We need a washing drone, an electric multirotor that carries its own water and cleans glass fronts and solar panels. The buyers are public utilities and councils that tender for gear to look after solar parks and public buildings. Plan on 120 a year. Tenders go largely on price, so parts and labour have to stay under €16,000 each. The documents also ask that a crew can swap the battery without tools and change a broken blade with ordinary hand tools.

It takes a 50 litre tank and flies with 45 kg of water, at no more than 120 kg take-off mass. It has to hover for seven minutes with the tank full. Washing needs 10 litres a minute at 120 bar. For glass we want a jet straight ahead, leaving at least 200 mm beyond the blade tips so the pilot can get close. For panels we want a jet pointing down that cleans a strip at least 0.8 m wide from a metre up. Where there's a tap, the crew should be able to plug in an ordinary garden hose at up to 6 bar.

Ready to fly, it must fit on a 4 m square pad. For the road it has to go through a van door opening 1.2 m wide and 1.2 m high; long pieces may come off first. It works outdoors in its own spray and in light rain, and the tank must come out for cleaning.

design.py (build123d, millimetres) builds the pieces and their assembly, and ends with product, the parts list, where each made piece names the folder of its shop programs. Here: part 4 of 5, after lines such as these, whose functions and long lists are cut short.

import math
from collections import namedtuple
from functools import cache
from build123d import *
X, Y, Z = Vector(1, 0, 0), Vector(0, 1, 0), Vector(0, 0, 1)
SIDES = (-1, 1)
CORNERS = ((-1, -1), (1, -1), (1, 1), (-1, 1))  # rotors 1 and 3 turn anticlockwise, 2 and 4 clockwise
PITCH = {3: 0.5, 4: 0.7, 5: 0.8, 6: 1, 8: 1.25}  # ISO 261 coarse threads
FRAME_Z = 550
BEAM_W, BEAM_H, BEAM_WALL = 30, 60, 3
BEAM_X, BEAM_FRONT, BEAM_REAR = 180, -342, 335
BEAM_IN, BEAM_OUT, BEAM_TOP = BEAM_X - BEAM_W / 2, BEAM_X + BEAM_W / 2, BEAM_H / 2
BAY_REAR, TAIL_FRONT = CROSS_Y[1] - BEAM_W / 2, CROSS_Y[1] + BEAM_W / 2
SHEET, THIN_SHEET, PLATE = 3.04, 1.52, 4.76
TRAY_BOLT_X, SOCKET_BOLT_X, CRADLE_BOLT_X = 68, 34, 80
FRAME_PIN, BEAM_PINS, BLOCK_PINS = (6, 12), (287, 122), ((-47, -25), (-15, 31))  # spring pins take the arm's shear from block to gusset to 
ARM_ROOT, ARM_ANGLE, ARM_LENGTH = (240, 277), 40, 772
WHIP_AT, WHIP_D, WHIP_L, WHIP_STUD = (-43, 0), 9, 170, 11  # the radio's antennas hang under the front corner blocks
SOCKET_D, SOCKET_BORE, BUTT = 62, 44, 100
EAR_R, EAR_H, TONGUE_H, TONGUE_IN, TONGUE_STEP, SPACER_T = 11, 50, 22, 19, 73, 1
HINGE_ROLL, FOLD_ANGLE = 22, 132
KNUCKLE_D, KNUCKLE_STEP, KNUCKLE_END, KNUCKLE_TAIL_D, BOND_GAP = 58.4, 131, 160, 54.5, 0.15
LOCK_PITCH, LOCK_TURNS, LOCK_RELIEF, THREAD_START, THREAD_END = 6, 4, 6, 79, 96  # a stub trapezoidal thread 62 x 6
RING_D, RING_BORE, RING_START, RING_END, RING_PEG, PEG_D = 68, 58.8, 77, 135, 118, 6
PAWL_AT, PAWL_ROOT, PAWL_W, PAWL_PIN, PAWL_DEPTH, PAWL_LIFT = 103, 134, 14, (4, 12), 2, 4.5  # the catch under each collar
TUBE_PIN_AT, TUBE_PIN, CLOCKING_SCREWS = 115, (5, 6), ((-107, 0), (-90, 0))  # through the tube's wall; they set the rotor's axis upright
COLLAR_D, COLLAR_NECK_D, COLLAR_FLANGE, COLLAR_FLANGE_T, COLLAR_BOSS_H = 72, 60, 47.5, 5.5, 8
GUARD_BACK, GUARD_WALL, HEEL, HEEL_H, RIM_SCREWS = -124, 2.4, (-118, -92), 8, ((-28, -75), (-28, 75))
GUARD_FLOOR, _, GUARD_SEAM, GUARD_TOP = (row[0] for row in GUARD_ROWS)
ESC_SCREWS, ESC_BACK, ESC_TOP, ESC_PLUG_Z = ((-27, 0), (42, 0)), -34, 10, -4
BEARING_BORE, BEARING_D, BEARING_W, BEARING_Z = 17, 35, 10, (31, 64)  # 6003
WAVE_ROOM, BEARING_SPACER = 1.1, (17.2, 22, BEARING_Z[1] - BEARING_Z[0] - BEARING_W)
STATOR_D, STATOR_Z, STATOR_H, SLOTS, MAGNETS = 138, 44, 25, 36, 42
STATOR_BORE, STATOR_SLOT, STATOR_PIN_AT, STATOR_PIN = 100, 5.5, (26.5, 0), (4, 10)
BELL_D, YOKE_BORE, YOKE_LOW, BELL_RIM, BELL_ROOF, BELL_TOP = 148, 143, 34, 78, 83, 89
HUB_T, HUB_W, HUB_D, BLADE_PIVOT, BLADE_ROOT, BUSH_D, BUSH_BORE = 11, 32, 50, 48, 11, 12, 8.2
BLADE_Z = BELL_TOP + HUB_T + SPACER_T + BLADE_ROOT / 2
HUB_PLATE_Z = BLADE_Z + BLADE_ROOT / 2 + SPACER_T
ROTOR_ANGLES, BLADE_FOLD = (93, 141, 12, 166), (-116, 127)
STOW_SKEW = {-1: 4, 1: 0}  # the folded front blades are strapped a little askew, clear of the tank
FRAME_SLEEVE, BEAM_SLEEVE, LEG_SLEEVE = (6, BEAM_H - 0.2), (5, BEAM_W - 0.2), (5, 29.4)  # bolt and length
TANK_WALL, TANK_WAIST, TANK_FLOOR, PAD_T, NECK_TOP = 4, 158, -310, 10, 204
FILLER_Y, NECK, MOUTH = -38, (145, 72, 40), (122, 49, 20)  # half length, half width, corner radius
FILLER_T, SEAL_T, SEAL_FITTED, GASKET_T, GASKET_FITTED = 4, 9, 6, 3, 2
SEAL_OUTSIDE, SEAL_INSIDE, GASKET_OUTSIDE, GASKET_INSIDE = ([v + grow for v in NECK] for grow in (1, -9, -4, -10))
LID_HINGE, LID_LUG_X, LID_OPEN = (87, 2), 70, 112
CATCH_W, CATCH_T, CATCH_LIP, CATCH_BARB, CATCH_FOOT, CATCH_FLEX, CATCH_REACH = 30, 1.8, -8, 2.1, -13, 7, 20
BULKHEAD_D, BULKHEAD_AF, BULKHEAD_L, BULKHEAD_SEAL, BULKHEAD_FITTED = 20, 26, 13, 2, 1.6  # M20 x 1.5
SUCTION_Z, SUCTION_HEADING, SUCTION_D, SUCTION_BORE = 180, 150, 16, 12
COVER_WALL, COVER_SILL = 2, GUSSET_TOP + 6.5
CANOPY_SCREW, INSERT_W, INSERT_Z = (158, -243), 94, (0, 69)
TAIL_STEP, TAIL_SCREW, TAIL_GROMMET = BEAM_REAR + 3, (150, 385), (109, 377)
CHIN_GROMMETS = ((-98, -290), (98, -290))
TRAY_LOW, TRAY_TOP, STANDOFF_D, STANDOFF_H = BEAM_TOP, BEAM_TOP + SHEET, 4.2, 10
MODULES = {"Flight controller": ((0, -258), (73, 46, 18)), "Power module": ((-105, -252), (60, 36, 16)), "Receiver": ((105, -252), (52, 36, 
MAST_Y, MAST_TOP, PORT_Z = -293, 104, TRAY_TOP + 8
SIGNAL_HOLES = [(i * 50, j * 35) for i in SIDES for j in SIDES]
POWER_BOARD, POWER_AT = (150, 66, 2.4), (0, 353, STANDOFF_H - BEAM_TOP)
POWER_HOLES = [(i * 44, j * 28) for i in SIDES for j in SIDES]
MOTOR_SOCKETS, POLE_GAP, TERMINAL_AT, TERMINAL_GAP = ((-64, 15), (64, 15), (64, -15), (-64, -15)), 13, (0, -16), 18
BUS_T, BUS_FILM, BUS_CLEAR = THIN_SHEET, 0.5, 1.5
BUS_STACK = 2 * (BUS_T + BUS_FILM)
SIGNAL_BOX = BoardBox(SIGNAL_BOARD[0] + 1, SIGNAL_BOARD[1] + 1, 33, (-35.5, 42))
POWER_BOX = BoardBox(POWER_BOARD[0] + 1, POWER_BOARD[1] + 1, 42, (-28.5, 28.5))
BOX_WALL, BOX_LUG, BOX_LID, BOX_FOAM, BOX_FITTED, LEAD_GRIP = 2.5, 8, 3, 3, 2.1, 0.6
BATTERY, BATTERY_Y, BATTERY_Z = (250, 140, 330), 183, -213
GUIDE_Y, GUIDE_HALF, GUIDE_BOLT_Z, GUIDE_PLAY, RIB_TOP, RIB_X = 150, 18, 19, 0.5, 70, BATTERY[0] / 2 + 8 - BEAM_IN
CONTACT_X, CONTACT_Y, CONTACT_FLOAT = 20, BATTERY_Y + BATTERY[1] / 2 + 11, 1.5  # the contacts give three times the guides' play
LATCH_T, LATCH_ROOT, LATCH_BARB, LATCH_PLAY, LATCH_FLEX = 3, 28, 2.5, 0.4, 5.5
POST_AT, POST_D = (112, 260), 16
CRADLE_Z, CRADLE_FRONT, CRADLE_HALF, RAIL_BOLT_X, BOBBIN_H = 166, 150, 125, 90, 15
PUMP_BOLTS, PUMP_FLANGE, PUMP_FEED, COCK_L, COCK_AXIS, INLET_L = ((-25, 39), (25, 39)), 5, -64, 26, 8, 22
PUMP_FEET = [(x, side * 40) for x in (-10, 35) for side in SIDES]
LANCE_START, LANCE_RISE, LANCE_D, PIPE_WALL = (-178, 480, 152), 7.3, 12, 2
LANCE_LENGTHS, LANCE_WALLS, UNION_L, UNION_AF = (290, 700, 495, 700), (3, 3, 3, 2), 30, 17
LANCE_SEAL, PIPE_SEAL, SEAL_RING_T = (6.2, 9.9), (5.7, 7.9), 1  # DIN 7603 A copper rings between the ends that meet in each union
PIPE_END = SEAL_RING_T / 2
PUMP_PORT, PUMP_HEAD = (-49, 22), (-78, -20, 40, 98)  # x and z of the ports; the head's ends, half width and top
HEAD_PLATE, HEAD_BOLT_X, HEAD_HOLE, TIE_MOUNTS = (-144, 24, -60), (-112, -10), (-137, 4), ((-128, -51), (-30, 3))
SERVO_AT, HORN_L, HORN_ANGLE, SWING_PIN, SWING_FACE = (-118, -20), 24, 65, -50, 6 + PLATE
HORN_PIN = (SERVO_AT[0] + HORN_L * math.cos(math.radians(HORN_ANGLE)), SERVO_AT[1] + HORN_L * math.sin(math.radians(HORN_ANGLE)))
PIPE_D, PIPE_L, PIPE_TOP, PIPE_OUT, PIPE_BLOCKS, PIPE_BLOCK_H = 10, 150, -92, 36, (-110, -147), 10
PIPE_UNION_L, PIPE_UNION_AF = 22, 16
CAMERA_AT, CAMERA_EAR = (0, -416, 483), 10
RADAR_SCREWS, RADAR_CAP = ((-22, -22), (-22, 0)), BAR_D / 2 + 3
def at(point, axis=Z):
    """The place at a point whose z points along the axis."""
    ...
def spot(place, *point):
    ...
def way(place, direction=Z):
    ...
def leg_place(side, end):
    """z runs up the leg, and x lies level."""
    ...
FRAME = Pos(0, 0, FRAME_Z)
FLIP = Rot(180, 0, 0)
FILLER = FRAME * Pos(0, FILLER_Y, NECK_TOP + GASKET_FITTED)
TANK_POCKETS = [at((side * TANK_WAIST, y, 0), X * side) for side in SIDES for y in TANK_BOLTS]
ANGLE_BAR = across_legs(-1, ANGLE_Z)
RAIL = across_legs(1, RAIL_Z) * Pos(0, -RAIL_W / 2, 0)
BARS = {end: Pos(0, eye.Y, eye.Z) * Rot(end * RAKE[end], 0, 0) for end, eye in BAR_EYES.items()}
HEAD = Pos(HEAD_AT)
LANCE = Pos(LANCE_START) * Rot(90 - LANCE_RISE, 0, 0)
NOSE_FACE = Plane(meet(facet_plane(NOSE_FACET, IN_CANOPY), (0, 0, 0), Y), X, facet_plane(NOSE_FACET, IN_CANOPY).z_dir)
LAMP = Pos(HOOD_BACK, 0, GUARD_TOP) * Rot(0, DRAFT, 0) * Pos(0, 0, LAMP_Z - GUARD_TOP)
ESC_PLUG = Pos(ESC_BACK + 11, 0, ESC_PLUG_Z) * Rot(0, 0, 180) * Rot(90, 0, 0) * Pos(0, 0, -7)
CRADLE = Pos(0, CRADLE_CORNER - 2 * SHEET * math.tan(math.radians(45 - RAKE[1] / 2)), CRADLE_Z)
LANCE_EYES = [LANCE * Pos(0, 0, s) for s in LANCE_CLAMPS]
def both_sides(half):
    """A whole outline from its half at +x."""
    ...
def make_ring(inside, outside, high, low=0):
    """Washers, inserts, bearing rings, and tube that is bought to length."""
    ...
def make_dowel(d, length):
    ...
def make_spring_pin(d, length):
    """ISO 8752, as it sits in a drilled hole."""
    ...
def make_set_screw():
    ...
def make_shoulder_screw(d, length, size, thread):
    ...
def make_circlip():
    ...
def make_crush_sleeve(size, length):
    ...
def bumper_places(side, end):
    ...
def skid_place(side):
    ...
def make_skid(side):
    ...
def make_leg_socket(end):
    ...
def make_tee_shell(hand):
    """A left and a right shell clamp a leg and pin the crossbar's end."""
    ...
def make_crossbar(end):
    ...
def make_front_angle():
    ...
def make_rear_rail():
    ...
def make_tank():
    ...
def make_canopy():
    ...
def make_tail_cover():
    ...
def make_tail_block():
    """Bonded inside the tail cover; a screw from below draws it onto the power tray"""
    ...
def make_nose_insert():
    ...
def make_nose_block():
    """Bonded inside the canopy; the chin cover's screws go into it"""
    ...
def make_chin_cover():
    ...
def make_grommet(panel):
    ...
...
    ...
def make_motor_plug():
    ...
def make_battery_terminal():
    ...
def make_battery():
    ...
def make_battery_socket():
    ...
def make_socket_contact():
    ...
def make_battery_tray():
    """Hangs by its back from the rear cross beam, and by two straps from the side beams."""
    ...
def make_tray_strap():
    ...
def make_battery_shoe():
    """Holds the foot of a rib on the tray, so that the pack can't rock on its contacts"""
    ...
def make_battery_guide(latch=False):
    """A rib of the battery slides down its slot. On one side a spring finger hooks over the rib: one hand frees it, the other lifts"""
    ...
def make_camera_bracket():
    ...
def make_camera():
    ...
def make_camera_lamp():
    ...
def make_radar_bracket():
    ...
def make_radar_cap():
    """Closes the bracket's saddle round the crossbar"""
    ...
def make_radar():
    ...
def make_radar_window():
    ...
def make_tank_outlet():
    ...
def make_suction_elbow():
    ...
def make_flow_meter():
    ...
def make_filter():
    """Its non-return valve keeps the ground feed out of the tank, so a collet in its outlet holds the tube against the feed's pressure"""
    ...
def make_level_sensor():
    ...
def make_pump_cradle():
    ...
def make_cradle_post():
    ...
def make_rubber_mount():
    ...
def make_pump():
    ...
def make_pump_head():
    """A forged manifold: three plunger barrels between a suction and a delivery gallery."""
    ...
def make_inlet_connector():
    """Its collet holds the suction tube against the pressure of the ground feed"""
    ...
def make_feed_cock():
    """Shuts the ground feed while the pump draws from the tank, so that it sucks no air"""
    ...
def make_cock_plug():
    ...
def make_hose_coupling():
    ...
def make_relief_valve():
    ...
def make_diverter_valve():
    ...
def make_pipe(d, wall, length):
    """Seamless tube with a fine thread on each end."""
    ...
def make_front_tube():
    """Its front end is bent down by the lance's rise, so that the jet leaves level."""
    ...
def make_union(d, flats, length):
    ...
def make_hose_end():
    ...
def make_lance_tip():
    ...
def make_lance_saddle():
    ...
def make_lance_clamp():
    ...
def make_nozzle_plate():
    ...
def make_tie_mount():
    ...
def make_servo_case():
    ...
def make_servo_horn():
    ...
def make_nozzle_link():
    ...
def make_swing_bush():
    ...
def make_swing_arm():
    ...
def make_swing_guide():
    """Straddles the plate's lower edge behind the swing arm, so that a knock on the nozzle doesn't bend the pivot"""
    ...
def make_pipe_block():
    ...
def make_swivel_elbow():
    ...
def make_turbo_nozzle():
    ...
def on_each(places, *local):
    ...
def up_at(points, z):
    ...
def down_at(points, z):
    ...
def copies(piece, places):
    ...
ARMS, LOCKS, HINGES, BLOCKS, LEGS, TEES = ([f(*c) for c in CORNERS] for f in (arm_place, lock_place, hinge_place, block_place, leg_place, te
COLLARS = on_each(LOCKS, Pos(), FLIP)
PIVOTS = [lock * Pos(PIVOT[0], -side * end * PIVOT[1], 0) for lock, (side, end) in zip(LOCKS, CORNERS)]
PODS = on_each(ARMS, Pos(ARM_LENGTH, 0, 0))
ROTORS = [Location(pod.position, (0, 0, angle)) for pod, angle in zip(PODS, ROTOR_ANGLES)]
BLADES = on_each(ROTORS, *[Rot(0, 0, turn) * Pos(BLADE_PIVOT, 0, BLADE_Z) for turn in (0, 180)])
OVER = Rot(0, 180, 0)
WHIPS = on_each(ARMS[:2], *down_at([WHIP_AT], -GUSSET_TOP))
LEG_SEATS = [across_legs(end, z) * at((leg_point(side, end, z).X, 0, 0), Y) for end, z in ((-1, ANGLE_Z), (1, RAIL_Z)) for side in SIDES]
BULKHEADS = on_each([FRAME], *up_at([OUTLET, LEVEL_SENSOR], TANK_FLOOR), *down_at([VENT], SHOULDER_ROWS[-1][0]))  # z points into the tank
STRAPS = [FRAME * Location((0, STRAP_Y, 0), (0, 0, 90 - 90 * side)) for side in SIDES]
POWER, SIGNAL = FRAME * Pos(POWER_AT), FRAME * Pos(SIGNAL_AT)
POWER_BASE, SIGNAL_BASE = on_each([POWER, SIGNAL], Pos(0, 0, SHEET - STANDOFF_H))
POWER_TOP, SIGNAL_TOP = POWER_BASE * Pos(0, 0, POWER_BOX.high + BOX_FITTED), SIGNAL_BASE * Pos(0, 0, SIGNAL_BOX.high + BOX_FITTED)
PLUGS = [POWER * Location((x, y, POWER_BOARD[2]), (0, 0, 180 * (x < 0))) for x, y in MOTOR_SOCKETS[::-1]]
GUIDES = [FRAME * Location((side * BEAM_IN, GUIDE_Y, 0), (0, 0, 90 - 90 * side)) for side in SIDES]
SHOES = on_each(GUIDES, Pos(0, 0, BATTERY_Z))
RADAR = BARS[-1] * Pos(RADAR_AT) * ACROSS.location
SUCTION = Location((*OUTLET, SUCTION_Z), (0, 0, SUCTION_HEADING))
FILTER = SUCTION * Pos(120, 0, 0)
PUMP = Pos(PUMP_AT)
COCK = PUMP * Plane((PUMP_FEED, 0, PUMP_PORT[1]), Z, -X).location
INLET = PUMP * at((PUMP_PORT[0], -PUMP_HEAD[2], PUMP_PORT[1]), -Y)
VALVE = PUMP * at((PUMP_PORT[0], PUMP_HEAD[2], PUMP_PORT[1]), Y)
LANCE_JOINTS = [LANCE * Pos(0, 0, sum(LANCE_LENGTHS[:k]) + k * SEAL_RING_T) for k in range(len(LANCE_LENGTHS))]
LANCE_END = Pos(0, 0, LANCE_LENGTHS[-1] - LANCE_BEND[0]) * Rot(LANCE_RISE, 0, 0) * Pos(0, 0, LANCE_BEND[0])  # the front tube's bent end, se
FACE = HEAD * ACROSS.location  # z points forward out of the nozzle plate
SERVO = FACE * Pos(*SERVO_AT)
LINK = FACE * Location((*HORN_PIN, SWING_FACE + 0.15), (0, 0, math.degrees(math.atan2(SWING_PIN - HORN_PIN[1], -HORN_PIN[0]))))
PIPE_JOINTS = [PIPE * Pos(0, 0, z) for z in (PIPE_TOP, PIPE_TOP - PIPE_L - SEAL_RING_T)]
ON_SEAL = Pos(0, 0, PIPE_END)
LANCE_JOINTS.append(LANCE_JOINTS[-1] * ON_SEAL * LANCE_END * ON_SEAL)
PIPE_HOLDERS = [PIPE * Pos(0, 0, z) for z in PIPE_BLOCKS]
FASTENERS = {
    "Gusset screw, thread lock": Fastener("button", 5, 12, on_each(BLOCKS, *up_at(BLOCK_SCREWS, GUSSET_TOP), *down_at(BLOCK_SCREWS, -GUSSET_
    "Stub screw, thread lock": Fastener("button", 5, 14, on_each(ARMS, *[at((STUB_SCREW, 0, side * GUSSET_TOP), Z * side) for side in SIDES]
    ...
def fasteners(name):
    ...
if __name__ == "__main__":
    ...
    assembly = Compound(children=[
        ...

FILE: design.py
        *copies(make_ring(*BEARING_SPACER), on_each(ROTORS, Pos(0, 0, BEARING_Z[0] + BEARING_W))),  # Bearing spacer
        *copies(make_wave_washer(), on_each(PODS, Pos(0, 0, BEARING_Z[1] - WAVE_ROOM))),  # Wave washer
        *copies(make_stator_core(), on_each(PODS, Pos(0, 0, STATOR_Z))),  # Motor stator
        *copies(make_stator_hub(), on_each(PODS, Pos(0, 0, STATOR_Z))),  # Stator hub
        *copies(make_spring_pin(*STATOR_PIN), on_each(PODS, Pos(*STATOR_PIN_AT, STATOR_Z - STATOR_PIN[1] / 2))),  # Stator pin
        *copies(make_stator_winding(), on_each(PODS, Pos(0, 0, STATOR_Z))),  # Stator winding
        *copies(make_magnet_ring(), ROTORS),  # Motor rotor
        *copies(make_rotor_bell(), ROTORS),  # Rotor bell
        *copies(make_rotor_shaft(), ROTORS),  # Rotor shaft
        *copies(make_circlip(), on_each(ROTORS, Pos(0, 0, CIRCLIP_GROOVE[1] + 0.1))),  # Circlip
        *copies(make_propeller_hub(), on_each(ROTORS, Pos(0, 0, BELL_TOP))),  # Propeller hub
        *copies(make_hub_plate(), on_each(ROTORS, Pos(0, 0, HUB_PLATE_Z))),  # Hub plate
        *copies(make_blade_bush(), on_each(BLADES, Pos(0, 0, -BLADE_ROOT / 2 - SPACER_T))),  # Blade bush
        *copies(make_ring(BUSH_D + 0.2, 28, SPACER_T), on_each(BLADES, *[at((0, 0, side * BLADE_ROOT / 2), Z * side) for side in SIDES])),  # Friction washer
        *copies(make_ring(8.4, 16, 1.6), on_each(BLADES, Pos(0, 0, HUB_PLATE_Z + PLATE - BLADE_Z))),  # Bolt washer
        *copies(make_blade(1), BLADES[0:2] + BLADES[4:6]),  # Propeller blade CCW
        *copies(make_blade(-1), BLADES[2:4] + BLADES[6:8]),  # Propeller blade CW
        *copies(make_pod_guard(), PODS),  # Pod guard
        *copies(make_motor_controller(), PODS),  # Motor controller
        *copies(make_pod_cover(), PODS),  # Pod cover
        *copies(make_lamp(), on_each(PODS, LAMP)),  # Pod lamp

        skid_place(1) * make_skid(1),  # Left skid-1
        skid_place(-1) * make_skid(-1),  # Right skid-1
        *copies(make_leg_socket(-1), [leg_place(side, -1) for side in SIDES]),  # Front leg socket
        *copies(make_leg_socket(1), [leg_place(side, 1) for side in SIDES]),  # Rear leg socket
        *copies(make_tee_shell(1), on_each(TEES, Rot(90, 0, 0))),  # Left tee shell
        *copies(make_tee_shell(-1), on_each(TEES, Rot(-90, 0, 0))),  # Right tee shell
        BARS[-1] * make_crossbar(-1),  # Front crossbar-1
        BARS[1] * make_crossbar(1),  # Rear crossbar-1
        *copies(make_crush_sleeve(*LEG_SLEEVE), LEG_SEATS),  # Leg sleeve
        ANGLE_BAR * make_front_angle(),  # Front angle-1
        RAIL * make_rear_rail(),  # Rear rail-1

        FRAME * make_tank(),  # Tank-1
        *copies(make_tank_pad(), up_at(both_sides([(-BEAM_X, FILLER_Y)]), FRAME_Z + BEAM_TOP)),  # Tank pad
        *copies(make_tank_bush(), on_each([FRAME], *TANK_POCKETS)),  # Tank bush
        BULKHEADS[2] * make_vent(),  # Tank vent-1
        *copies(make_ring(BULKHEAD_D, BULKHEAD_AF + 1, 0, -BULKHEAD_SEAL), BULKHEADS),  # Bulkhead gasket
        *copies(make_back_nut(), BULKHEADS),  # Back nut
        FILLER * Pos(0, 0, -GASKET_T) * make_foam_ring(GASKET_T, GASKET_OUTSIDE, GASKET_INSIDE),  # Filler gasket-1
        *copies(make_ring(4.3, 9, 0.8), on_each(FASTENERS["Filler nut"].places, FLIP)),  # Filler washer
        FILLER * make_filler_frame(),  # Filler frame-1
        FILLER * Pos(0, 0, FILLER_T) * make_strainer(),  # Strainer-1
        FILLER * make_lid(),  # Lid-1
        FILLER * Pos(0, 0, FILLER_T + SEAL_FITTED - SEAL_T) * make_foam_ring(SEAL_T, SEAL_OUTSIDE, SEAL_INSIDE),  # Lid seal-1
        *copies(make_dowel(3, 28), [FILLER * at((side * (LID_LUG_X - 14), *LID_HINGE), X * side) for side in SIDES]),  # Lid pin
        FRAME * make_canopy(),  # Canopy-1
        FRAME * NOSE_FACE.location * make_nose_insert(),  # Nose insert-1
        FRAME * make_nose_block(),  # Nose block-1
        FRAME * make_tail_cover(),  # Tail cover-1
        *copies(make_tail_block(), [FRAME * Pos(side * TAIL_SCREW[0], 0, 0) for side in SIDES]),  # Tail block
        FRAME * make_chin_cover(),  # Chin cover-1
        *copies(make_grommet(THIN_SHEET), up_at(CHIN_GROMMETS, FRAME_Z - BEAM_TOP - THIN_SHEET)),  # Grommet
        FRAME * Pos(*TAIL_GROMMET, -BEAM_TOP) * make_grommet(SHEET),  # Tail grommet-1
        *copies(make_ring(4, 5, 0, -6), on_each(FASTENERS["Cover screw"].places, Pos(0, 0, -COVER_WALL))),  # Cover insert

        FRAME * Pos(0, 0, TRAY_LOW) * make_avionics_tray(),  # Avionics tray-1
        *copies(make_canopy_post(), [FRAME * Location((side * CANOPY_SCREW[0], CANOPY_SCREW[1], TRAY_TOP), (0, 0, 90 - 90 * side)) for side in SIDES]),  # Canopy post
        FRAME * Pos(0, MAST_Y, TRAY_TOP) * make_antenna_mast(),  # Antenna mast-1
        *copies(make_ring(3, STANDOFF_D, STANDOFF_H), on_each([SIGNAL], *up_at(SIGNAL_HOLES, -STANDOFF_H)) + on_each([POWER], *up_at(POWER_HOLES, -STANDOFF_H))),  # Standoff
        FRAME * Pos(*MODULES["Flight controller"][0], TRAY_TOP) * make_module("Flight controller"),  # Flight controller-1
        FRAME * Pos(*MODULES["Power module"][0], TRAY_TOP) * make_module("Power module"),  # Power module-1
        FRAME * Pos(*MODULES["Receiver"][0], TRAY_TOP) * make_module("Receiver"),  # Receiver-1
        FRAME * Pos(0, MAST_Y, MAST_TOP) * make_satellite_antenna(),  # Satellite antenna-1
        *copies(make_whip_antenna(), WHIPS),  # Whip antenna
        SIGNAL * make_signal_board(),  # Signal board-1
        SIGNAL_BASE * make_box_gasket(SIGNAL_BOX),  # Signal box gasket-1
        SIGNAL_BASE * make_signal_box(),  # Signal box-1
        SIGNAL_TOP * Pos(0, 0, -BOX_FOAM) * make_box_membrane(SIGNAL_BOX, SIGNAL_LEADS),  # Signal box seal-1
        SIGNAL_TOP * make_box_lid(SIGNAL_BOX, SIGNAL_LEADS),  # Signal box cover-1
        FRAME * make_power_tray(),  # Power tray-1
        POWER * make_power_board(),  # Power board-1
        *copies(make_bus_insulator(), on_each([POWER], Pos(0, 0, -BUS_FILM), Pos(0, 0, BUS_T - BUS_STACK))),  # Bus insulator
        *copies(make_bus_plate(), on_each([POWER], Pos(0, 0, -BUS_FILM - BUS_T), Pos(0, 0, BUS_T - BUS_STACK) * OVER)),  # Bus plate
        POWER_BASE * make_gap_pad(),  # Gap pad-1
        POWER_BASE * make_box_gasket(POWER_BOX),  # Power box gasket-1
        POWER_BASE * make_power_box(),  # Power box-1
        *copies(make_plug_seal(), [POWER_BASE * port.location for port in PLUG_PORTS]),  # Plug seal
        POWER_BASE * LEAD_PORT.location * make_lead_seal(),  # Lead seal-1
        POWER_TOP * Pos(0, 0, -BOX_FOAM) * make_box_membrane(POWER_BOX, POWER_LEADS),  # Power box seal-1
        POWER_TOP * make_box_lid(POWER_BOX, POWER_LEADS),  # Power box cover-1
        FRAME * make_lead_duct(),  # Lead duct-1
        *copies(make_motor_socket(), PLUGS),  # Power socket
        *copies(make_motor_plug(), PLUGS + on_each(PODS, ESC_PLUG)),  # Power plug
        POWER * Pos(*TERMINAL_AT, POWER_BOARD[2]) * make_battery_terminal(),  # Main terminal-1
        FRAME * make_battery_tray(),  # Battery tray-1
        Location((0, BAY_REAR - SHEET, FRAME_Z)) * make_battery_socket(),  # Battery socket-1
        *copies(make_socket_contact(), up_at(pair((0, CONTACT_Y), 2 * CONTACT_X), FRAME_Z)),  # Socket contact
        *copies(make_battery_shoe(), SHOES),  # Battery shoe
        *copies(make_tray_strap(), STRAPS),  # Tray strap
        GUIDES[0] * make_battery_guide(),  # Battery guide-1
        GUIDES[1] * make_battery_guide(latch=True),  # Battery latch-1
        *copies(make_ring(5, 6, 0, -8), on_each(FASTENERS["Guide bolt, thread lock"].places, Pos(0, 0, -BEAM_WALL))),  # Guide insert
        FRAME * Pos(0, BATTERY_Y, BATTERY_Z) * make_battery(),  # Battery-1
        Location(CAMERA_AT) * make_camera_bracket(),  # Camera bracket-1
        Location(CAMERA_AT) * make_camera(),  # Camera-1
        *copies(make_camera_lamp(), [Pos(CAMERA_AT) * at((side * 35, -22, -23), -Y) for side in SIDES]),  # Camera lens
        BARS[-1] * make_radar_bracket(),  # Radar bracket-1
        BARS[-1] * make_radar_cap(),  # Radar cap-1
        RADAR * make_radar(),  # Radar-1
        RADAR * make_radar_window(),  # Radar window-1

        BULKHEADS[0] * make_tank_outlet(),  # Tank outlet-1
        BULKHEADS[1] * make_level_sensor(),  # Level sensor-1
        SUCTION * make_suction_elbow(),  # Suction elbow-1
        *copies(make_ring(SUCTION_BORE, SUCTION_D, 40), [SUCTION * at((x, 0, 0), X) for x in (12, 92)]),  # Suction tube
        SUCTION * Pos(72, 0, 0) * make_flow_meter(),  # Flow meter-1
        FILTER * make_filter(),  # Filter-1
        CRADLE * make_pump_cradle(),  # Pump cradle-1
        *copies(make_cradle_post(), up_at(both_sides([POST_AT]), CRADLE_Z)),  # Cradle post
        *copies(make_rubber_mount(), on_each([PUMP], *up_at(PUMP_FEET, -BOBBIN_H))),  # Rubber mount
        PUMP * make_pump(),  # Pump-1
        PUMP * make_pump_head(),  # Pump head-1
        INLET * make_inlet_connector(),  # Inlet connector-1
        COCK * make_feed_cock(),  # Feed cock-1
        COCK * make_cock_plug(),  # Cock plug-1
        COCK * Pos(0, 0, COCK_L) * make_hose_coupling(),  # Hose coupling-1
        PUMP * Pos(PUMP_PORT[0], 0, PUMP_HEAD[3]) * make_relief_valve(),  # Relief valve-1
        VALVE * make_diverter_valve(),  # Diverter valve-1
        LANCE_JOINTS[0] * ON_SEAL * make_pipe(LANCE_D, LANCE_WALLS[0], LANCE_LENGTHS[0]),  # Rear lance tube-1
        LANCE_JOINTS[1] * ON_SEAL * make_pipe(LANCE_D, LANCE_WALLS[1], LANCE_LENGTHS[1]),  # Main lance tube-1
        LANCE_JOINTS[2] * ON_SEAL * make_pipe(LANCE_D, LANCE_WALLS[2], LANCE_LENGTHS[2]),  # Middle lance tube-1
        LANCE_JOINTS[3] * ON_SEAL * make_front_tube(),  # Front lance tube-1
        *copies(make_union(LANCE_D, UNION_AF, UNION_L), LANCE_JOINTS),  # Lance union
        *copies(make_ring(*LANCE_SEAL, PIPE_END, -PIPE_END), LANCE_JOINTS),  # Lance sealing ring
        LANCE * FLIP * ON_SEAL * make_hose_end(),  # Hose end-1
        LANCE_JOINTS[-1] * ON_SEAL * make_lance_tip(),  # Lance tip-1
        LANCE_EYES[0] * make_lance_saddle(),  # Lance saddle-1
        LANCE_EYES[1] * make_lance_clamp(),  # Lance clamp-1
        HEAD * make_nozzle_plate(),  # Nozzle plate-1
        *copies(make_tie_mount(), on_each([FACE], *[place * Rot(0, 0, -90) for place in down_at(TIE_MOUNTS, -SHEET)])),  # Tie mount
        SERVO * make_servo_case(),  # Servo case-1
        SERVO * make_ring(3, 5.9, 9),  # Servo output-1
        SERVO * Rot(0, 0, HORN_ANGLE) * make_servo_horn(),  # Servo horn-1
        LINK * make_nozzle_link(),  # Nozzle link-1
        *copies(make_shoulder_screw(4, 3, 3, 4), on_each([FACE], *up_at([HORN_PIN, (0, SWING_PIN)], SWING_FACE))),  # Link pin, thread lock
        FACE * make_shoulder_screw(8, 12, 6, 11),  # Swing pivot-1
        FACE * make_swing_bush(),  # Swing bush-1
        FACE * Pos(0, 0, SWING_FACE - PLATE) * make_swing_arm(),  # Swing arm-1
        FACE * make_swing_guide(),  # Swing guide-1
        *copies(make_pipe_block(), PIPE_HOLDERS),  # Pipe block
        *copies(make_set_screw(), on_each(PIPE_HOLDERS, at((0, -PIPE_D / 2 - 6, 0), -Y))),  # Set screw, thread lock
        PIPE_JOINTS[1] * ON_SEAL * make_pipe(PIPE_D, PIPE_WALL, PIPE_L),  # Nozzle pipe-1
        *copies(make_union(PIPE_D, PIPE_UNION_AF, PIPE_UNION_L), PIPE_JOINTS),  # Pipe union
        *copies(make_ring(*PIPE_SEAL, PIPE_END, -PIPE_END), PIPE_JOINTS),  # Pipe sealing ring
        PIPE_JOINTS[0] * ON_SEAL * make_swivel_elbow(),  # Swivel elbow-1
        PIPE_JOINTS[1] * FLIP * ON_SEAL * make_turbo_nozzle(),  # Turbo nozzle-1

        *fasteners("Gusset screw, thread lock"),  # Gusset screw, thread lock
        *fasteners("Stub screw, thread lock"),  # Stub screw, thread lock
        *fasteners("Socket screw, thread lock"),  # Socket screw, thread lock
        *fasteners("Blanking screw, thread lock"),  # Blanking screw, thread lock
        *fasteners("Plug screw"),  # Plug screw
        *fasteners("Frame bolt"),  # Frame bolt
        *fasteners("Frame nut"),  # Frame nut
        *fasteners("Leg bolt, thread lock"),  # Leg bolt, thread lock
        *fasteners("Skid bolt"),  # Skid bolt
        *fasteners("Skid nut"),  # Skid nut
        *fasteners("Tee bolt"),  # Tee bolt
        *fasteners("Tee screw"),  # Tee screw
        *fasteners("Tee nut"),  # Tee nut
        *fasteners("Angle bolt"),  # Angle bolt
        *fasteners("Angle nut"),  # Angle nut
        *fasteners("Rail bolt"),  # Rail bolt
        *fasteners("Rail nut"),  # Rail nut
        *fasteners("Pivot screw, thread lock"),  # Pivot screw, thread lock
        *fasteners("Collar screw"),  # Collar screw
        *fasteners("Clamp screw, thread lock"),  # Clamp screw, thread lock
        *fasteners("Clocking screw, thread lock"),  # Clocking screw, thread lock
        *fasteners("Carrier screw, thread lock"),  # Carrier screw, thread lock
        *fasteners("Hub screw, thread lock"),  # Hub screw, thread lock
        *fasteners("Blade bolt, thread lock"),  # Blade bolt, thread lock
        *fasteners("Controller screw, thread lock"),  # Controller screw, thread lock
        *fasteners("Guard screw, thread lock"),  # Guard screw, thread lock
        *fasteners("Hood screw, thread lock"),  # Hood screw, thread lock
        *fasteners("Rim screw"),  # Rim screw
        *fasteners("Fork screw"),  # Fork screw
        *fasteners("Fork bolt"),  # Fork bolt
        *fasteners("Fork nut"),  # Fork nut
        *fasteners("Mast screw"),  # Mast screw
        *fasteners("Tail screw"),  # Tail screw

        *fasteners("Tray bolt"),  # Tray bolt
        *fasteners("Tray nut"),  # Tray nut
        *fasteners("Module screw"),  # Module screw
        *fasteners("Board screw, thread lock"),  # Board screw, thread lock
        *fasteners("Box screw"),  # Box screw
        *fasteners("Cover screw"),  # Cover screw
        *fasteners("Chin screw"),  # Chin screw
        *fasteners("Bracket screw"),  # Bracket screw
        *fasteners("Bracket nut"),  # Bracket nut
        *fasteners("Camera bolt"),  # Camera bolt
        *fasteners("Camera nut"),  # Camera nut
        *fasteners("Radar screw"),  # Radar screw
        *fasteners("Radar bolt"),  # Radar bolt
        *fasteners("Radar nut"),  # Radar nut
        *fasteners("Hanger bolt"),  # Hanger bolt
        *fasteners("Hanger nut"),  # Hanger nut
        *fasteners("Strap bolt"),  # Strap bolt
        *fasteners("Beam bolt"),  # Beam bolt
        *fasteners("Strap nut"),  # Strap nut
        *fasteners("Shoe screw"),  # Shoe screw
        *fasteners("Connector bolt, thread lock"),  # Connector bolt, thread lock
        *fasteners("Guide bolt, thread lock"),  # Guide bolt, thread lock
        *fasteners("Tank bolt, thread lock"),  # Tank bolt, thread lock
        *fasteners("Filler screw"),  # Filler screw
        *fasteners("Filler nut"),  # Filler nut
        *fasteners("Cradle bolt"),  # Cradle bolt
        *fasteners("Cradle nut"),  # Cradle nut
        *fasteners("Post screw, thread lock"),  # Post screw, thread lock
        *fasteners("Pump screw, thread lock"),  # Pump screw, thread lock
        *fasteners("Head bolt, thread lock"),  # Head bolt, thread lock
        *fasteners("Saddle bolt"),  # Saddle bolt
        *fasteners("Saddle nut"),  # Saddle nut
        *fasteners("Lance screw"),  # Lance screw
        *fasteners("Plate bolt"),  # Plate bolt
        *fasteners("Plate nut"),  # Plate nut
        *fasteners("Tie mount screw"),  # Tie mount screw
        *fasteners("Servo screw"),  # Servo screw
        *fasteners("Servo nut"),  # Servo nut
        *fasteners("Horn screw, thread lock"),  # Horn screw, thread lock
        *fasteners("Swing nut"),  # Swing nut
        *fasteners("Swing guide screw, thread lock"),  # Swing guide screw, thread lock
        *fasteners("Block screw, thread lock"),  # Block screw, thread lock
    ])

    # ------------------------------------------------------------ the product

    def made(material, finish, *names, **more):
        return {name: {"folder": name.lower().replace(" ", "_"), "material": material, "finish": finish, **more} for name in names}

    def bought(title, finish, material, grams, *threads, **more):
        return {"bought": title, "finish": finish, "material": material, "grams": grams, **({"threads": threads} if threads else {}), **more}

    def thread(d, start, end, male=False, pitch=None):
        return {"male": male, "d": d, "pitch": pitch or PITCH[d], "from": start, "to": end}

    def axial(d, low, high, pitch=None, male=True):
        return thread(d, (0, 0, low), (0, 0, high), male, pitch)

    def standard(f):
        return {"button": f"ISO7380 M{f.size}x{f.length}", "cap": f"ISO4762 M{f.size}x{f.length}", "sunk": f"ISO10642 M{f.size}x{f.length}",
                "tapping": f"TAPPING {f.size}x{f.length}", "nut": f"ISO10511 M{f.size}"}[f.kind]

    def each(name, count=1, k=0):
        """The k-th set of so many copies."""
        return [f"{name}-{k * count + i + 1}" for i in range(count)]

    def sets(k, counts):
        return [copy for name, count in counts.items() for copy in each(name, count, k)]

    def put(names, direction=Z, travel=60):
        return {"put": [names] if isinstance(names, str) else names, "from": direction, "travel": travel}

    def group(name, steps, direction=Z, travel=60):
        return [{"group": name, "steps": steps}, put("@" + name, direction, travel)]

    def fasten(*names, k=0, of=1):
        """Steps for the k-th share of these screws and nuts, those that point one way together."""
        steps = {}
        for name in names:
            f = FASTENERS[name]
            count = len(f.places) // of
            for copy, place in zip(each(name, count, k), f.places[k * count:]):
                steps.setdefault((name, *(round(v, 3) for v in way(place))), put([], way(place), f.length + 1 if f.length else 10))["put"].append(copy)
        return list(steps.values())

    def cable(d, finish, *corners, bend=None, start=()):
        """A cable round corners, which lie on the frame unless given as (body, point); start is the run that leads to the first."""
        stops = [(c[0], Vector(c[1])) if isinstance(c, tuple) and isinstance(c[0], str) else ("frame", Vector(c)) for c in corners]
        legs = [b[1] - a[1] for a, b in zip(stops, stops[1:])]
        turns = [0, *(math.tan(math.radians(a.get_angle(b)) / 2) for a, b in zip(legs, legs[1:])), 0]
        room = [0.97 * leg.length / max(a + b, 1e-6) for leg, a, b in zip(legs, turns, turns[1:])]
        through = [*start, [*stops[0], legs[0].normalized()]]
        for k, (body, point) in enumerate(stops[1:-1]):
            cut, before, after = turns[k + 1] * min(bend or 4 * d, room[k], room[k + 1]), legs[k].normalized(), legs[k + 1].normalized()
            through += [[body, point - before * cut, before], [body, point + after * cut, after]] if cut > 1 else [[body, point, after]]
        return {"d": d, "finish": finish, "through": through + [[*stops[-1], legs[-1].normalized()]]}

    AL, HARD_AL, SHEET_AL, STAINLESS = "aluminium 6061-T6", "aluminium 7075-T6", "aluminium 5052-H32", "stainless steel 303"
    ANODISED, BLUE, NYLON, CORD = "#1c1c1f anodised aluminium", "#0a96c8 anodised aluminium", "#202022 plastic", "black rubber"
    MOTOR_UNIT = "frameless outrunner motor 138 x 25, 36 slots, 42 magnets, 45 rpm/V, 66.6 V, sensorless"
    BEARING_UNIT = "sealed ball bearing 6003-2RS C3, 17 x 35 x 10"
    PUMP_UNIT = "brushless triplex plunger pump with controller, 48 to 80 V, 2400 W, 120 bar, 10 L/min"
    SERVO_UNIT, CAMERA_UNIT = "sealed standard servo 12 V, 3.4 N m, with potentiometer", "FPV camera with two LED lamps 12 V 6 W"
    RADAR_UNIT, BLADE_UNIT = "obstacle radar 24 GHz 12 V 2 W, CAN", "folding propeller blade 56 x 20 inch, carbon-filled nylon, "
    SOCKET_UNIT, COCK_UNIT = "anti-spark blade connector with floating contacts, 300 A, 600 A peak", "mini plug valve M16 x 1.5, male and female, 10 bar"
    LANCE_TUBES = ["Rear lance tube", "Main lance tube", "Middle lance tube", "Front lance tube"]
    BAY_GUIDES = ["Battery guide-1", "Battery latch-1"]
    FORKS, SKIDS = ["Upper fork-1", "Upper fork-2", "Lower fork-2", "Lower fork-1"], {-1: "Right skid-1", 1: "Left skid-1"}

    bulkhead_thread = axial(BULKHEAD_D, 0, BULKHEAD_L, 1.5)
    pieces = {
        **made(AL, ANODISED, "Side beam", "Front cross beam", "Rear cross beam", "Front gusset", "Rear gusset", "Corner block", "Motor mount", "Stator carrier",
               "Bearing cap", "Rotor bell", "Left skid", "Right skid", "Front leg socket", "Rear leg socket", "Front crossbar", "Rear crossbar", "Front angle",
               "Rear rail", "Cradle post", "Fork foot"),
        **made(HARD_AL, ANODISED, "Arm stub", "Hinge socket", "Arm knuckle", "Lock ring", "Propeller hub", "Hub plate", "Frame sleeve", "Beam sleeve", "Leg sleeve",
               "Tank sleeve", "Bearing spacer"),
        **made(SHEET_AL, ANODISED, "Chin cover", "Battery tray", "Tray strap", "Pump cradle", "Avionics tray", "Power tray"),
        **made(SHEET_AL, BLUE, "Nozzle plate"),
        **made(HARD_AL, BLUE, "Swing arm"),
        **made(AL, "aluminium", "Pipe block", "Nozzle link"),
        **made(STAINLESS, "stainless steel", "Rotor shaft", "Blade bush"),
        **made("stainless steel 420", "stainless steel", "Pivot sleeve"),
        **made("stainless steel 304", "stainless steel", "Nozzle pipe", threads=[axial(PIPE_D, z, z + PIPE_UNION_L / 2, 1) for z in (0, PIPE_L - PIPE_UNION_L / 2)]),
        **{name: made("stainless steel 304", "stainless steel", name, threads=[axial(LANCE_D, z, z + UNION_L / 2, 1) for z in (0, length - UNION_L / 2)])[name]
           for name, length in zip(LANCE_TUBES[:-1], LANCE_LENGTHS)},
        **made("stainless steel 304", "stainless steel", "Front lance tube", threads=[
            axial(LANCE_D, 0, UNION_L / 2, 1), thread(LANCE_D, tuple(spot(LANCE_END, 0, 0, -UNION_L / 2)), tuple(LANCE_END.position), True, 1)]),
        **made("brass C360", "brass", "Lance union", threads=[axial(LANCE_D, -UNION_L / 2, UNION_L / 2, 1, False)]),
        **made("brass C360", "brass", "Pipe union", threads=[axial(PIPE_D, -PIPE_UNION_L / 2, PIPE_UNION_L / 2, 1, False)]),
        **made("acetal (POM)", "white plastic", "Swing bush"),
        **made("acetal (POM)", NYLON, "Upper fork", "Lower fork", "Catch shell"),
        **made("PA6-GF30", NYLON, "Collar shell", "Pod guard", "Pod cover", "Left tee shell", "Right tee shell"),
        **made("PA12", NYLON, "Filler frame", "Lid", "Nose block", "Tail block", "Canopy post", "Antenna mast", "Battery guide", "Camera bracket", "Radar bracket",
               "Radar cap", "Battery latch", "Swing guide", "Lance saddle", "Lance clamp", "Battery shoe", "Lead duct",
               "Signal box", "Signal box cover", "Power box", "Power box cover"),
        **made("copper", "tin", "Bus plate"),
        **made("PET", "white plastic", "Bus insulator"),
        **made("HDPE", "#d9dde0 plastic", "Tank"),
        **made("ASA", "#e0181e plastic", "Canopy", "Tail cover"),
        **made("ASA", NYLON, "Nose insert"),
        **made("rubber EPDM", "black rubber", "Tank pad", "Plug seal", "Lead seal"),
        **made("foam", "black rubber", "Lid seal", "Filler gasket", "Signal box gasket", "Signal box seal", "Power box gasket", "Power box seal"),
        **made("FR4", "green plastic", "Signal board", "Power board"),

        "Beam plug": bought("ribbed end plug for 60 x 30 tube", NYLON, "HDPE", 5),
        "Cable tie": bought("fir-tree push-mount cable tie for a 6.6 mm hole", NYLON, "PA6", 1),
        "Hinge washer": bought("self-adhesive nylon washer 8.2 x 18 x 1", NYLON, "PA6", 0.3),
        **{name: bought(f"spring pin ISO 8752 {d} x {length}", "blackened steel", "stainless spring steel 301", grams)
           for name, (d, length), grams in (("Frame pin", FRAME_PIN, 1.7), ("Tube pin", TUBE_PIN, 0.6), ("Stator pin", STATOR_PIN, 0.6))},
        **{name: bought("self-adhesive rubber edge trim for 3 mm sheet", "black rubber", "rubber EPDM", 1.5) for name in ("Side edge guard", "Cross edge guard")},
        "Knuckle grommet": bought("open cable grommet for a 36 mm hole", "black rubber", "rubber EPDM", 3.5),
        "Blade strap": bought("hook-and-loop strap 20 x 600", "#2a2b2e fabric", "fabric", 6),
        "Tie mount": bought("screw-on cable tie mount", NYLON, "PA6", 2),
        "Gap pad": bought("insulating thermal gap pad 146 x 37", "grey rubber", "silicone", 35),
        "Friction washer": bought("PTFE blade washer 12.2 x 28 x 1", NYLON, "PTFE", 1),
        "Arm tube": bought("roll-wrapped carbon tube 50 x 46 with a glass outer ply, cut to 607 and drilled", "#2a2b2e plastic", "carbon fibre", 285),
        "Catch pin": {"bought": f"ISO2338 {PAWL_PIN[0]}x{PAWL_PIN[1]}", "finish": "stainless steel"},
        "Lid pin": {"bought": "ISO2338 3x28", "finish": "stainless steel"},
        "Bolt washer": {"bought": "ISO7089 M8", "finish": "stainless steel"},
        "Fork bumper": bought("push-in rubber bumper 8 x 5, 80 Shore A, for a 4 mm hole", "grey rubber", "rubber EPDM", 0.3),
        "Set screw, thread lock": {"bought": "ISO4026 M4x6"},
        "Standoff": {"bought": f"STANDOFF M3x{STANDOFF_H}"},
        "Cover insert": {"bought": "INSERT M4x6"},
        "Guide insert": {"bought": "INSERT M5x8"},
        "Bearing outer ring": bought(BEARING_UNIT, "steel", "bearing steel 100Cr6", 27),
        "Bearing inner ring": bought(BEARING_UNIT, "steel", "bearing steel 100Cr6", 12),
        "Circlip": bought("circlip DIN 471 17 x 1", "stainless steel", "stainless spring steel 301", 1, flexible=True),
        "Wave washer": bought("wave spring washer for a 35 mm bearing seat", "stainless steel", "stainless spring steel 301", 1, flexible=True),
        "Motor stator": bought(MOTOR_UNIT, "blackened steel", "electrical steel M270-35A", 790),
        "Stator hub": bought(MOTOR_UNIT, ANODISED, AL, 100),
        "Stator winding": bought(MOTOR_UNIT, "copper", "copper", 450),
        "Motor rotor": bought(MOTOR_UNIT, ANODISED, "mild steel S235", 530),
        "Propeller blade CCW": bought(BLADE_UNIT + "CCW", "#34373c plastic", "PA6-GF30", 335),
        "Propeller blade CW": bought(BLADE_UNIT + "CW", "#34373c plastic", "PA6-GF30", 335),
        "Motor controller": bought("potted FOC speed controller 18S, 60 A, 200 A peak, PWM and CAN, IPX6, with sealed plugs and a 12 V lamp output", ANODISED, AL, 330,
                                   *[thread(4, (x, y, GUARD_FLOOR + GUARD_WALL), (x, y, GUARD_FLOOR + 12)) for x, y in ESC_SCREWS]),
        "Pod lamp": bought("LED position lamp 12 V 1 W", "white plastic", "PC", 15),
        "Tank bush": bought("flanged rubber bush 10 x 20 x 18", "black rubber", "rubber EPDM", 7),
        "Tank vent": bought("two-way breather valve M20 x 1.5, 20 L/min", "white plastic", "PP", 6, bulkhead_thread),
        "Bulkhead gasket": bought("flat gasket 20 x 27 x 2", "black rubber", "rubber EPDM", 1),
        "Back nut": bought("back nut M20 x 1.5", "white plastic", "PP", 3, axial(BULKHEAD_D, TANK_WALL, BULKHEAD_L - 1, 1.5, False)),
        "Filler washer": {"bought": "ISO7089 M4", "finish": "stainless steel"},
        "Strainer": bought("mesh filler strainer 240 x 94", "white plastic", "PP", 45),
        "Grommet": bought("cable grommet for a 20 mm hole in 1.5 mm sheet", "black rubber", "rubber EPDM", 2),
        "Tail grommet": bought("cable grommet for a 20 mm hole in 3 mm sheet", "black rubber", "rubber EPDM", 2),
        **{name: bought(title, ANODISED, "ABS", grams, *[thread(3, (side * (MODULES[name][1][0] / 2 - 8), 0, 0), (side * (MODULES[name][1][0] / 2 - 8), 0, 6)) for side in SIDES])
           for name, title, grams in (("Flight controller", "flight controller with damped IMU and barometer, 5 W, 12 to 80 V with a 12 V backup input, PWM, two CAN ports", 90),
                                      ("Power module", "power module 24 to 100 V in, 12 V 8 A out", 70),
                                      ("Receiver", "2.4 GHz air unit 12 V: control receiver, video and telemetry transmitter", 40))},
        "Satellite antenna": bought("GNSS antenna with compass, 62 mm", NYLON, "ABS", 45),
        "Whip antenna": bought("2.4 GHz whip antenna with M6 stud and coaxial lead", NYLON, "TPU", 18, axial(6, 0, -WHIP_STUD)),
        "Power socket": bought("keyed two-pole board connector 150 A 100 V, female", "yellow plastic", "PA6", 18),
        "Power plug": bought("keyed two-pole cable plug 150 A 100 V with crimped, removable 6 mm contacts", "yellow plastic", "PA6", 20),
        "Main terminal": bought("two-pole bus terminal for 35 mm2 leads, two 6 mm pins a pole, 300 A, 600 A peak", NYLON, "PBT-GF30 V0", 85),
        "Battery socket": bought(SOCKET_UNIT, NYLON, "PBT-GF30 V0", 180,
                                 *[thread(5, (side * SOCKET_BOLT_X, 0, 0), (side * SOCKET_BOLT_X, -11, 0)) for side in SIDES]),
        "Socket contact": bought(SOCKET_UNIT, "copper", "phosphor bronze", 5, flexible=True),
        "Battery": bought("lithium battery 18S 66.6 V 30 Ah with protection, switch and thermistor", "#b4b09e plastic", "PC-ABS V0", 13500),
        "Camera": bought(CAMERA_UNIT, NYLON, "ASA", 85),
        "Camera lens": bought(CAMERA_UNIT, "white plastic", "PC", 1),
        "Radar": bought(RADAR_UNIT, NYLON, "ASA", 95, *[thread(3, (x, y, 0), (x, y, 6)) for x, y in RADAR_SCREWS]),
        "Radar window": bought(RADAR_UNIT, "#66686a plastic", "ASA", 6),
        "Tank outlet": bought("tank connector M20 x 1.5 with 16 mm stem", NYLON, "PP", 10, bulkhead_thread),
        "Level sensor": bought("capacitive level sensor M20 x 1.5, 12 V", NYLON, "PP", 25, bulkhead_thread),
        "Suction elbow": bought("push-fit elbow 16 mm", "#2238a8 plastic", "acetal (POM)", 24),
        "Suction tube": bought("polyurethane tube 16 x 12, 40 long", "clear", "TPU", 4),
        "Flow meter": bought("turbine flow meter 20 L/min, 12 V, push-fit 16 mm", NYLON, "PA6", 60),
        "Filter": bought("in-line water filter 50 mesh with non-return valve, push-fit 16 mm both ends, 10 bar", "white plastic", "PP", 20),
        "Rubber mount": bought("rubber bobbin mount 20 x 15, M5 female both ends", "black rubber", "rubber EPDM", 14, axial(5, 0, 6, male=False),
                               axial(5, BOBBIN_H, BOBBIN_H - 6, male=False)),
        "Pump": bought(PUMP_UNIT, ANODISED, AL, 2400, *[thread(5, (PUMP_HEAD[1], y, z), (PUMP_HEAD[1] + 15, y, z)) for y, z in PUMP_BOLTS]),
        "Pump head": bought(PUMP_UNIT, "brass", "brass CW617N", 1200,
                            thread(16, (PUMP_FEED, 0, PUMP_PORT[1]), (PUMP_FEED + 12, 0, PUMP_PORT[1]), pitch=1.5),
                            *[thread(16, (PUMP_PORT[0], side * PUMP_HEAD[2], PUMP_PORT[1]), (PUMP_PORT[0], side * (PUMP_HEAD[2] - 12), PUMP_PORT[1]), pitch=1.5)
                              for side in SIDES],
                            thread(16, (PUMP_PORT[0], 0, PUMP_HEAD[3]), (PUMP_PORT[0], 0, PUMP_HEAD[3] - 12), pitch=1.5)),
        "Inlet connector": bought("push-fit stud connector 16 mm, M16 x 1.5 with O-ring, 16 bar", "brass", "brass CW617N", 48, axial(16, -10, 0, 1.5)),
        "Feed cock": bought(COCK_UNIT, "brass", "brass CW617N", 52, axial(16, -10, 0, 1.5), axial(16, COCK_L, COCK_L - 11, 1.5, False)),
        "Cock plug": bought(COCK_UNIT, "brass", "brass CW617N", 18),
        "Hose coupling": bought("garden hose coupling with water stop, M16 x 1.5", "#8fb92e plastic", "ASA", 30, axial(16, -10, 0, 1.5)),
        "Relief valve": bought("unloader cartridge 150 bar, M16 x 1.5", "brass", "brass CW617N", 90, axial(16, -10, 0, 1.5)),
        "Diverter valve": bought("3/2 solenoid valve 150 bar, 12 V 10 W, M16 x 1.5", NYLON, "brass CW617N", 260, axial(16, -10, 0, 1.5)),
        "Lance sealing ring": bought("copper sealing ring DIN 7603 A 6 x 10", "copper", "copper", 0.4),
        "Pipe sealing ring": bought("copper sealing ring DIN 7603 A 5.5 x 8", "copper", "copper", 0.2),
        "Hose end": bought("swaged pressure hose end M12 x 1", "stainless steel", "stainless steel 304", 55, axial(LANCE_D, 0, UNION_L / 2, 1)),
        "Lance tip": bought("quarter-inch quick coupling M12 x 1 with 25 degree jet", "stainless steel", "stainless steel 304", 70, axial(LANCE_D, 0, UNION_L / 2, 1)),
        "Servo case": bought(SERVO_UNIT, NYLON, "PA6-GF30", 70),
        "Servo output": bought(SERVO_UNIT, "stainless steel", "stainless steel 304", 1.4, axial(3, 9, 0, male=False)),
        "Servo horn": bought("splined horn 25T, 24 mm", "aluminium", AL, 4, thread(3, (HORN_L, 0, SWING_FACE), (HORN_L, 0, 6))),
        "Link pin, thread lock": bought("shoulder screw 4 x 3, M3", "stainless steel", STAINLESS, 1.2, axial(3, 0, -4)),
        "Swing pivot": bought("shoulder screw ISO 7379 8 x 12, M6", "stainless steel", STAINLESS, 12, axial(6, 0, -11)),
        "Swivel elbow": bought("swivel hose elbow M10 x 1, 200 bar", "stainless steel", "stainless steel 304", 60, axial(PIPE_D, 0, PIPE_UNION_L / 2, 1)),
        "Turbo nozzle": bought("rotary jet nozzle M10 x 1, 150 bar", NYLON, "PA6-GF30", 95, axial(PIPE_D, 0, PIPE_UNION_L / 2, 1)),
        **{name: {"bought": standard(f), "finish": "stainless steel"} for name, f in FASTENERS.items()},
    }

    ARM_PIECES = {"Arm knuckle": 1, "Arm tube": 1, "Motor mount": 1, "Stator carrier": 1, "Bearing cap": 1, "Bearing outer ring": 2,
                  "Hinge washer": 2, "Tube pin": 2, "Knuckle grommet": 1, "Blade strap": 1, "Wave washer": 1, "Stator hub": 1, "Stator pin": 1, "Clocking screw, thread lock": 2,
                  "Motor stator": 1, "Stator winding": 1, "Pod guard": 1, "Motor controller": 1, "Pod cover": 1, "Pod lamp": 1, "Clamp screw, thread lock": 2,
                  "Carrier screw, thread lock": 4, "Controller screw, thread lock": 2, "Guard screw, thread lock": 3, "Hood screw, thread lock": 2, "Rim screw": 2}
    LOCK_PIECES = {"Lock ring": 1, "Collar shell": 1, "Catch shell": 1, "Catch pin": 1, "Collar screw": 6}
    ROTOR_PIECES = {"Motor rotor": 1, "Rotor bell": 1, "Rotor shaft": 1, "Bearing inner ring": 2, "Circlip": 1, "Propeller hub": 1, "Hub plate": 1, "Blade bush": 2,
                    "Bearing spacer": 1, "Friction washer": 4, "Bolt washer": 2, "Hub screw, thread lock": 4, "Blade bolt, thread lock": 2}
    NOZZLE_PIECES = {"Swing bush": 1, "Swing arm": 1, "Pipe block": 2, "Block screw, thread lock": 2, "Set screw, thread lock": 2, "Nozzle pipe": 1, "Pipe union": 2,
                     "Pipe sealing ring": 2, "Swing guide": 1, "Swing guide screw, thread lock": 2, "Swivel elbow": 1, "Turbo nozzle": 1}
    bodies = {"frame": ["Side beam-1"], "lid": ["Lid-1", "Lid seal-1"], "servo horn": ["Servo output-1", "Servo horn-1", "Horn screw, thread lock-1", "Link pin, thread lock-1"],
              "link": ["Nozzle link-1"], "battery": ["Battery-1"], "cock": ["Cock plug-1"],
              "nozzle": ["Link pin, thread lock-2", *sets(0, NOZZLE_PIECES)]}
    joints, joins, stops, drives, catches, stowed = [], [], [], [], [], {}
    corner_steps, tee_steps, arm_steps, fork_steps, blade_steps = [], [], [], [], []

    for k, (side, end) in enumerate(CORNERS):
        n, hand, out, pin = k + 1, side * end, way(ARMS[k], X), way(LOCKS[k])
        blades = each("Propeller blade CCW" if hand > 0 else "Propeller blade CW", 2, k // 2)
        outer, inner, washers = each("Bearing outer ring", 2, k), each("Bearing inner ring", 2, k), each("Friction washer", 4, k)
        # To fold an arm, its hub is turned across it, both blades are laid along it and strapped to it, the catch is lifted and the lock unscrewed.
        across = way(ROTORS[k], X).get_signed_angle(way(ARMS[k], Y), Z) + side * STOW_SKEW[end]
        laid = {f"rotor {n}": round(across), f"blade fold {2 * n - 1}": 90, f"blade fold {2 * n}": -90, f"arm lock {n}": 360 * LOCK_TURNS}
        stowed.update(laid)
        bodies.update({f"arm {n}": [*sets(k, ARM_PIECES), f"Power plug-{n + 4}"], f"lock {n}": sets(k, LOCK_PIECES), f"rotor {n}": sets(k, ROTOR_PIECES)})
        joints += [
            # Open, the lock ring clamps the two butt faces together. Folded, it is the fork's bumpers that hold the arm
            {"name": f"arm fold {n}", "type": "hinge", "on": "frame", "moves": f"arm {n}", "at": PIVOTS[k].position, "axis": way(HINGES[k]), "range": [0, FOLD_ANGLE],
             "after": laid, "holds_by": [f"Arm knuckle-{n}", f"Hinge socket-{n}"]},
            # The ring is a union nut: it runs on the socket's thread, and folds with the arm once it is off.
            {"name": f"arm lock {n}", "type": "screw", "on": f"arm {n}", "moves": f"lock {n}", "at": spot(ARMS[k], THREAD_END, 0, 0), "axis": out, "pitch": LOCK_PITCH,
             "range": [0, 360 * LOCK_TURNS], "comes_out": True, "after": {f"lock catch {n}": PAWL_LIFT}},
            {"name": f"rotor {n}", "type": "hinge", "on": f"arm {n}", "moves": f"rotor {n}", "at": spot(PODS[k], 0, 0, STATOR_Z), "axis": Z}]
        catches.append({"name": f"lock catch {n}", "of": f"Catch shell-{n}", "with": [f"Catch pin-{n}"], "range": [0, PAWL_LIFT],
                        "box": [[RING_START, -PAWL_W / 2 - 0.6, KNUCKLE_D / 2], [PAWL_ROOT, PAWL_W / 2 + 0.6, COLLAR_FLANGE]],
                        "at": spot(COLLARS[2 * k + 1], PAWL_ROOT, 0, RING_D / 2 + 1), "axis": way(COLLARS[2 * k + 1], Y)})
        for i, blade in enumerate(blades, 2 * k):
            bodies[f"blade {i + 1}"] = [blade]
            joints.append({"name": f"blade fold {i + 1}", "type": "hinge", "on": f"rotor {n}", "moves": f"blade {i + 1}", "at": BLADES[i].position, "axis": Z,
                           "range": sorted(hand * angle for angle in BLADE_FOLD), "holds_by": [f"Friction washer-{2 * i + 2}", blade]})
        stops += [{"joint": f"arm fold {n}", "at": 0, "between": [f"Arm knuckle-{n}", f"Hinge socket-{n}"]},
                  {"joint": f"arm fold {n}", "at": FOLD_ANGLE, "between": [f"Arm tube-{n}", FORKS[k]]},
                  {"joint": f"arm lock {n}", "at": 0, "between": [f"Lock ring-{n}", f"Arm knuckle-{n}"]}]
        drives.append({"joint": f"rotor {n}", "by": [f"Motor stator-{n}", f"Motor rotor-{n}"], "rated": 17, "peak": 35, "speed": 2300 * 6})
        joins += [[f"{a}-{n}", f"{b}-{n}", how] for a, b, how in (
            ("Arm tube", "Arm knuckle", "glue"), ("Motor mount", "Arm tube", "clamp"), ("Stator hub", "Stator carrier", "glue"),
            ("Stator pin", "Stator carrier", "press"), ("Catch pin", "Catch shell", "press"), ("Knuckle grommet", "Arm knuckle", "glue"), ("Blade strap", "Arm tube", "tie"),
            ("Motor rotor", "Rotor bell", "glue"), ("Circlip", "Rotor shaft", "snap"), ("Pod lamp", "Pod cover", "glue"), ("Power plug", "Power socket", "press"))]
        for level in range(2):
            gusset = f"{'Front' if end < 0 else 'Rear'} gusset-{2 * level + 1 + (side < 0)}"
            joins += [[copy, gusset, "press"] for copy in each("Frame pin", 4, k + 4 * level)]
        joins += [[outer[0], f"Stator carrier-{n}", "press"], *[[ring, f"Rotor shaft-{n}", "press"] for ring in inner], [f"Power plug-{n + 4}", f"Motor controller-{n}", "press"],
                  *[[copy, f"Arm knuckle-{n}", how] for name, how in (("Hinge washer", "glue"), ("Tube pin", "press")) for copy in each(name, 2, k)],
                  *[[copy, FORKS[k], "press"] for copy in each("Fork bumper", 2, k)],
                  *[[f"{half} tee shell-{n}", SKIDS[side], "clamp"] for half in ("Left", "Right")], [f"Beam plug-{n}", f"Side beam-{1 + (side > 0)}", "press"],
                  [f"Power socket-{n}", "Power board-1", "solder"], [f"Guide insert-{n}", BAY_GUIDES[k // 2], "press"],
                  [f"Standoff-{n}", "Avionics tray-1", "press"], [f"Standoff-{n + 4}", "Power tray-1", "press"]]

        corner_steps += group(f"corner {n}", [put(f"Arm stub-{n}"), put(f"Hinge socket-{n}", out), *fasten("Socket screw, thread lock", k=k, of=4), put(f"Corner block-{n}", -out)], Z, 80)
        # The upper bearing is pressed on by its inner ring and slides into its seat; the lower one is pressed by both rings at once, onto the spacer.
        # Bell and magnet ring are balanced together to G6.3.
        pod = [put(f"Stator carrier-{n}"), put(f"Stator pin-{n}"), put([f"Motor stator-{n}", f"Stator hub-{n}", f"Stator winding-{n}"]), put(f"Wave washer-{n}"),
               *group(f"shaft {n}", [put(f"Rotor shaft-{n}"), put([outer[1], inner[1]], -Z), put(f"Bearing spacer-{n}", -Z)]), put([outer[0], inner[0]], -Z, 20),
               put(f"Circlip-{n}", -Z, 10), put(f"Motor mount-{n}", -Z), put(f"Bearing cap-{n}", -Z, 70), *fasten("Carrier screw, thread lock", k=k, of=4),
               *group(f"bell {n}", [put(f"Motor rotor-{n}"), put(f"Rotor bell-{n}", Z, 20)], Z, 70), put(f"Propeller hub-{n}"), *fasten("Hub screw, thread lock", k=k, of=4)]
        arm_steps += [
            *group(f"arm {n}", [put(f"Arm knuckle-{n}"), put(f"Knuckle grommet-{n}", out, 70), put(f"Arm tube-{n}", out),
                                *[put(copy, pin * up, 10) for name, ups in (("Tube pin", (1, -1)), ("Hinge washer", SIDES)) for copy, up in zip(each(name, 2, k), ups)]], out, 70),
            put(f"Pivot sleeve-{n}", pin), *fasten("Pivot screw, thread lock", k=k, of=4),
            {"put": [f"Lock ring-{n}"], "path": [out * LOCK_PITCH * LOCK_TURNS, out * (ARM_LENGTH - BUTT)], "lead": LOCK_PITCH, "at": ARMS[k].position},
            *group(f"catch {n}", [put(f"Catch shell-{n}"), put(f"Catch pin-{n}", pin, 45)], -pin), put(f"Collar shell-{n}", pin), *fasten("Collar screw", k=k, of=4),
            *group(f"pod {n}", pod, out, 70), *fasten("Clocking screw, thread lock", "Clamp screw, thread lock", k=k, of=4),
            *group(f"guard {n}", [put(f"Pod guard-{n}"), put(f"Motor controller-{n}", Z, 90), *fasten("Controller screw, thread lock", k=k, of=4),
                                  {"put": [f"Power plug-{n + 4}"], "path": [out * -14, Z * 50]}], -Z, 90),
            *fasten("Guard screw, thread lock", k=k, of=4), *group(f"lamp {n}", [put(f"Pod cover-{n}"), put(f"Pod lamp-{n}", -out, 10)], Z, 100),
            *fasten("Hood screw, thread lock", "Rim screw", k=k, of=4), {"put": [f"Blade strap-{n}"], "in_place": "wound"}]
        bumpers = [{"put": [copy], "path": [way(place) * -10, Y * 40]} for copy, place in zip(each("Fork bumper", 2, k), bumper_places(side, end))]
        fork_steps += group(f"fork {n}", [put(FORKS[k]), *bumpers, put(f"Fork foot-{n}", X * -side), *fasten("Fork screw", k=k, of=4)], X * side)
        tee_steps += [put(f"Left tee shell-{n}", -way(TEES[k], Y), 25), put(f"Right tee shell-{n}", way(TEES[k], Y), 25)]
        blade_steps += [put(each("Blade bush", 2, k)), put(washers[::2]), put(blades), put(washers[1::2]), put(f"Hub plate-{n}"), put(each("Bolt washer", 2, k)),
                        *fasten("Blade bolt, thread lock", k=k, of=4)]

    joints += [
        {"name": "nozzle servo", "type": "hinge", "on": "frame", "moves": "servo horn", "at": spot(SERVO, 0, 0, 2), "axis": Y, "range": [-48, 48]},
        {"name": "nozzle link", "type": "hinge", "on": "servo horn", "moves": "link", "at": LINK.position, "axis": Y},
        {"name": "nozzle swing", "type": "hinge", "on": "frame", "moves": "nozzle", "at": spot(FACE, 0, 0, 6), "axis": Y},
        {"name": "lid", "type": "hinge", "on": "frame", "moves": "lid", "at": spot(FILLER, 0, *LID_HINGE), "axis": -X, "range": [0, LID_OPEN], "after": {"lid catch": CATCH_FLEX},
         "holds_by": "hand"},
        {"name": "feed cock", "type": "hinge", "on": "frame", "moves": "cock", "at": spot(COCK, 0, 0, COCK_AXIS), "axis": Y, "range": [0, 90],
         "holds_by": ["Feed cock-1", "Cock plug-1"]},
        {"name": "battery", "type": "slide", "on": "frame", "moves": "battery", "at": spot(FRAME, 0, GUIDE_Y, 0), "axis": Z, "range": [0, BATTERY[2]], "comes_out": True,
         "after": {"battery latch": LATCH_FLEX}, "holds_by": "hand"}]
    stops += [{"joint": "lid", "at": LID_OPEN, "between": ["Lid-1", "Filler frame-1"]}, {"joint": "battery", "at": 0, "between": ["Battery-1", "Battery tray-1"]}]
    drives.append({"joint": "nozzle servo", "by": ["Servo case-1", "Servo output-1"], "rated": 1.1, "peak": 3.4, "speed": 300})
    beams = {"Side beam-1": [1, 7, 9, 15], "Side beam-2": [3, 5, 11, 13], "Front cross beam-1": [2, 4, 10, 12, 17, 18], "Rear cross beam-1": [6, 8, 14, 16]}
    bonded = {beam: [put([f"Frame sleeve-{n}" for n in sleeves], Z, 65)] for beam, sleeves in beams.items()}  # what is bonded into each beam before the frame is built
    for k, side in enumerate(SIDES):
        bonded[f"Side beam-{k + 1}"].append(put([*sets(k, {"Beam sleeve": 4, "Tank sleeve": 2, "Side edge guard": 2}), f"Beam sleeve-{13 + k}"], X * -side, 35))
    bonded["Rear cross beam-1"] += [put(each("Beam sleeve", 4, 2) + each("Cross edge guard", 2, 1), Y, 35), put(each("Cross edge guard", 2), -Y, 10)]
    joins += [[copy, beam, "glue"] for beam, steps in bonded.items() for step in steps for copy in step["put"]]
